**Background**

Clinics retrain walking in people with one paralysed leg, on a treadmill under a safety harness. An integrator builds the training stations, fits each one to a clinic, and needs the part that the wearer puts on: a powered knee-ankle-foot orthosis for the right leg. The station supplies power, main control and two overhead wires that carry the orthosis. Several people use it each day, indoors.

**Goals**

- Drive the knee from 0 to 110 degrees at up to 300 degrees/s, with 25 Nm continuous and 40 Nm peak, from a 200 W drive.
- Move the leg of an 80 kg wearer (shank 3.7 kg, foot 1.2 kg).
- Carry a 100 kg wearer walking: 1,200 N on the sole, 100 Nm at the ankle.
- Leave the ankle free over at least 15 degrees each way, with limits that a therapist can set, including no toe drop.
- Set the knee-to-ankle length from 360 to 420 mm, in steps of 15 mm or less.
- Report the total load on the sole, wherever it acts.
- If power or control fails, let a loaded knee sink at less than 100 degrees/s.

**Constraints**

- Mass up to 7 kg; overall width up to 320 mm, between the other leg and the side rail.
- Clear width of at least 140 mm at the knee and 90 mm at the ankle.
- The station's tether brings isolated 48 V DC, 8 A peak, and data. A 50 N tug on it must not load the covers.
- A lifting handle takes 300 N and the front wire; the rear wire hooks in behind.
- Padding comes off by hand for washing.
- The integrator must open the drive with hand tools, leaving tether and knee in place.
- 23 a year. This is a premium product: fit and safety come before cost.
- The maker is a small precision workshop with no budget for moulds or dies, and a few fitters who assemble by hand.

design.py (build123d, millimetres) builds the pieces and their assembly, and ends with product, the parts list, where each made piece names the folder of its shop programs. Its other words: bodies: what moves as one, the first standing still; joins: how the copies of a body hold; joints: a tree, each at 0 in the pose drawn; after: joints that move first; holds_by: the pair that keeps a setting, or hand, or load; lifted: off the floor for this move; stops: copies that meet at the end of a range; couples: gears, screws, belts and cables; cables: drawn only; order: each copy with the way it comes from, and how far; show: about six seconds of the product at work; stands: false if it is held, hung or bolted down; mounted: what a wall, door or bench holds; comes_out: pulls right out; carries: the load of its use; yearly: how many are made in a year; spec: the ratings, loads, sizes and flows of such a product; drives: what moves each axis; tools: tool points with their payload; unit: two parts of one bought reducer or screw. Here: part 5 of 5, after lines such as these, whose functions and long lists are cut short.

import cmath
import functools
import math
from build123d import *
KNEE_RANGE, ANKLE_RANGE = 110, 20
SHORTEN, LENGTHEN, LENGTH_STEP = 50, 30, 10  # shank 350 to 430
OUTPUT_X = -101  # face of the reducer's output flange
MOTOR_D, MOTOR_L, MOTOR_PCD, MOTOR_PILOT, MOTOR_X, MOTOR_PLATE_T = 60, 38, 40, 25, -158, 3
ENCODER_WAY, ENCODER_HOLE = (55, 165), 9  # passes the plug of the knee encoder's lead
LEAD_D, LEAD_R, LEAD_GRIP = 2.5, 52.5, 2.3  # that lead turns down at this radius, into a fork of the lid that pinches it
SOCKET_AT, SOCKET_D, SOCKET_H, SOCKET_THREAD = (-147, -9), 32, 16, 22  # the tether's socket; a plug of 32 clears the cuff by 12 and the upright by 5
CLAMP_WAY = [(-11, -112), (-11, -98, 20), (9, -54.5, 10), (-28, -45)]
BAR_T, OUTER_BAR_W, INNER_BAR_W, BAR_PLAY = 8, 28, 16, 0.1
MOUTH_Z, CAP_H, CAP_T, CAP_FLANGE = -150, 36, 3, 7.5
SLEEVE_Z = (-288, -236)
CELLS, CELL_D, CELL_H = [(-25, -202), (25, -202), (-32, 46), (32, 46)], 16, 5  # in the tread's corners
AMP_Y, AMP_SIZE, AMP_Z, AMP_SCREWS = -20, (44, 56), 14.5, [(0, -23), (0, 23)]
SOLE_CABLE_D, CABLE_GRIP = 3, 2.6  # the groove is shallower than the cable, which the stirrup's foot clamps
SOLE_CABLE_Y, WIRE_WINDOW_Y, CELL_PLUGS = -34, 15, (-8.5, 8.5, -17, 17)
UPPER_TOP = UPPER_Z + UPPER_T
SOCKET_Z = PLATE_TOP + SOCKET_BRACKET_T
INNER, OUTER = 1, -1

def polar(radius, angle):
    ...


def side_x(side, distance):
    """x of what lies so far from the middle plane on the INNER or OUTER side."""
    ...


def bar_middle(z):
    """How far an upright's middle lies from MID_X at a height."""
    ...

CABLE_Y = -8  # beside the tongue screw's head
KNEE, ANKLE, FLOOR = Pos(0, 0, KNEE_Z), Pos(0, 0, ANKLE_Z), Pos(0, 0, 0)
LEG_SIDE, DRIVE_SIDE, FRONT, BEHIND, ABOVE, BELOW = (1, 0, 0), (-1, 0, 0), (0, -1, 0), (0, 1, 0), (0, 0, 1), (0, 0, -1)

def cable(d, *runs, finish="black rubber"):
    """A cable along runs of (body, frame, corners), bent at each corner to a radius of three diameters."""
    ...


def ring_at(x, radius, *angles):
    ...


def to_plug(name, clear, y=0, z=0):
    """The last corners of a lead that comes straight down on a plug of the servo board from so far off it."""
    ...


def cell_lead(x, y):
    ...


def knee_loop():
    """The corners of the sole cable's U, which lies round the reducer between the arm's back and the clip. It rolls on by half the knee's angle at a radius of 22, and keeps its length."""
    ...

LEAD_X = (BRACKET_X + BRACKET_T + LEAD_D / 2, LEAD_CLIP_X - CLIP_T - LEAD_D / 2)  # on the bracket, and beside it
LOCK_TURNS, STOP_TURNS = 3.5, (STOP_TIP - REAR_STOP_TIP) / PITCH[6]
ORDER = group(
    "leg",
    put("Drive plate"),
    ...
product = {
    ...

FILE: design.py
    # Supply: 48 V, 8 A peak, isolated, from the station by the tether; the braking resistor is in the station. Its stop button cuts the 48 V and the enable line.
    # The servo board shorts the windings unless the enable line is high and the controller has armed a latch. A reset, over 7.5 A in any phase, over 57 V on the link or the second processor ends that, and no pin of the controller can override them.
    # The motor's own voltage feeds the short, so a loaded knee sinks at about 75 degrees a second into the harness.
    # Servo board: 48 V through a 10 A fuse to the three-phase bridge; 12 V, 0.5 A from its step-down converter for the gates; 5 V, 0.2 A for the motor's sensors and the sole; 3.3 V, 0.2 A for controller, CAN and knee encoder.
    # Tether socket to J1 by two leads (48 V, 0 V; CAN, enable). Three motor phases, 6 A, to J2. Hall sensors and motor encoder to J3 by a screened lead, each with pull-up, filter and Schmitt buffer. Knee encoder to J4. Sole cable (5 V, 0 V, CAN) to J5. There is no brake and no fan.
    # Amplifier board: 5 V, 60 mA by the sole cable on J1, 3.3 V from its regulator; the four load cells on J2 to J5, read together 1000 times a second.
    "cables": [
        *[cable(2.5, ("thigh", KNEE, [(SOCKET_AT[0], SOCKET_AT[1] + y, SOCKET_Z - 13), (SOCKET_AT[0], SOCKET_AT[1] + y, 94 + y), (-163, 10 + y, 86 + y), (-179, 22 + y, 66), *to_plug("tether", 27, y)])) for y in (-2, 2)],
        *[cable(1.8, ("thigh", KNEE, [(MOTOR_X + 4, -55 - z, 33.5), (MOTOR_X + 4, -55 - z, 20), (-178, -52 - z, -z - 6), *to_plug("phases", 26, 0, -z)])) for z in (-3, 0, 3)],
        cable(3, ("thigh", KNEE, [(MOTOR_X + 4, -45, 33.7), (MOTOR_X + 4, -45, 24), (-164, -45, 8), (-165, -46, -28), *to_plug("motor sensors", 20)])),
        # the knee encoder's lead is gripped in its clip and in the lid's fork, and stays 2 or more off the knee cover
        cable(LEAD_D, ("thigh", KNEE, [*[(x, *polar(radius, ENCODER_WAY[1])) for x, radius in ((LEAD_X[0], 9.5), (LEAD_X[0], 16), (LEAD_X[1], 22), (LEAD_X[1], LEAD_R), (-147, LEAD_R))],
                                    *ring_at(-150, 54, 197), *ring_at(-156, 54, 226, 255), *ring_at(-172, 50, 282), *to_plug("knee encoder", 20)])),
        # the high-flex sole cable is gripped under the outer stirrup, in the clamp on the arm and in the clip on the input housing, so that no plug is pulled;
        # it slides in its sleeve, the loop in the outer ankle cover is its spare for the shank's length and the ankle, and the U between clamp and clip rolls with the knee
        cable(SOLE_CABLE_D, ("foot", FLOOR, [(x, SOLE_CABLE_Y, UPPER_TOP - CABLE_GRIP / 2) for x in (-AMP_SIZE[0] / 2, -84)] + [(-87, -26, 50)]),
              ("lower leg", ANKLE, [(-91.5, -14, -24), (-91.5, 28, -14), (-91.5, 24, 20), (-91.5, -20, 16), (-91.5, -16, 56), (-90.5, CABLE_Y, 74)]),
              ("lower leg", KNEE, [(side_x(OUTER, bar_middle(z) + BAR_T / 2 + 2.4), CABLE_Y, z) for z in (SLEEVE_Z[0] - 8, SLEEVE_Z[1] + 8)]),
              ("shank", KNEE, [(OUTPUT_X - 2.4, CLAMP_WAY[0][0], MOUTH_Z - 8), *[(OUTPUT_X - CABLE_GRIP / 2, y, z) for y, z, *_ in CLAMP_WAY[:-1]], *knee_loop()[:3]]),
              ("thigh", KNEE, knee_loop()[3:] + ring_at(-150, 54, 343) + ring_at(-171, 50, 8) + to_plug("sole", 19))),
        *[cell_lead(x, y) for x, y in CELLS],
    ],
    "order": ORDER,
    "show": [
        {"move": {"outer lock": 360 * LOCK_TURNS, "inner lock": 360 * LOCK_TURNS}, "seconds": 0.3},
        {"move": {"length": -4 * LENGTH_STEP}, "seconds": 0.8},
        {"move": {"outer lock": 0, "inner lock": 0}, "seconds": 0.3},
        {"move": {"knee": 35, "ankle": -ANKLE_RANGE}, "seconds": 0.7},
        {"move": {"knee": 60, "ankle": -5}, "seconds": 0.5},
        {"move": {"knee": 0, "ankle": 0}, "seconds": 0.9},
        {"move": {"knee": 100, "ankle": -ANKLE_RANGE / 2}, "seconds": 1.4},
        {"move": {"knee": 0, "ankle": 0}, "seconds": 1.3},
    ],
    "carries": [{"on": ["Insole-1"], "newtons": 1200}],  # a wearer of 100 kg, walking
    "stands": False,
    "mounted": ["Handle yoke-1", "Wire eye-1"],  # it is strapped to the wearer, and hangs on two lifting wires, the front one hooked round the handle
    "spec": {"grams": 6200, "volts": 48, "watts": 200,
             "loads": [{"joint": "knee", "newton_metres": 40}, {"joint": "ankle", "newton_metres": 100}, {"on": "Handle grip-1", "newtons": 300, "way": ABOVE}]},
}
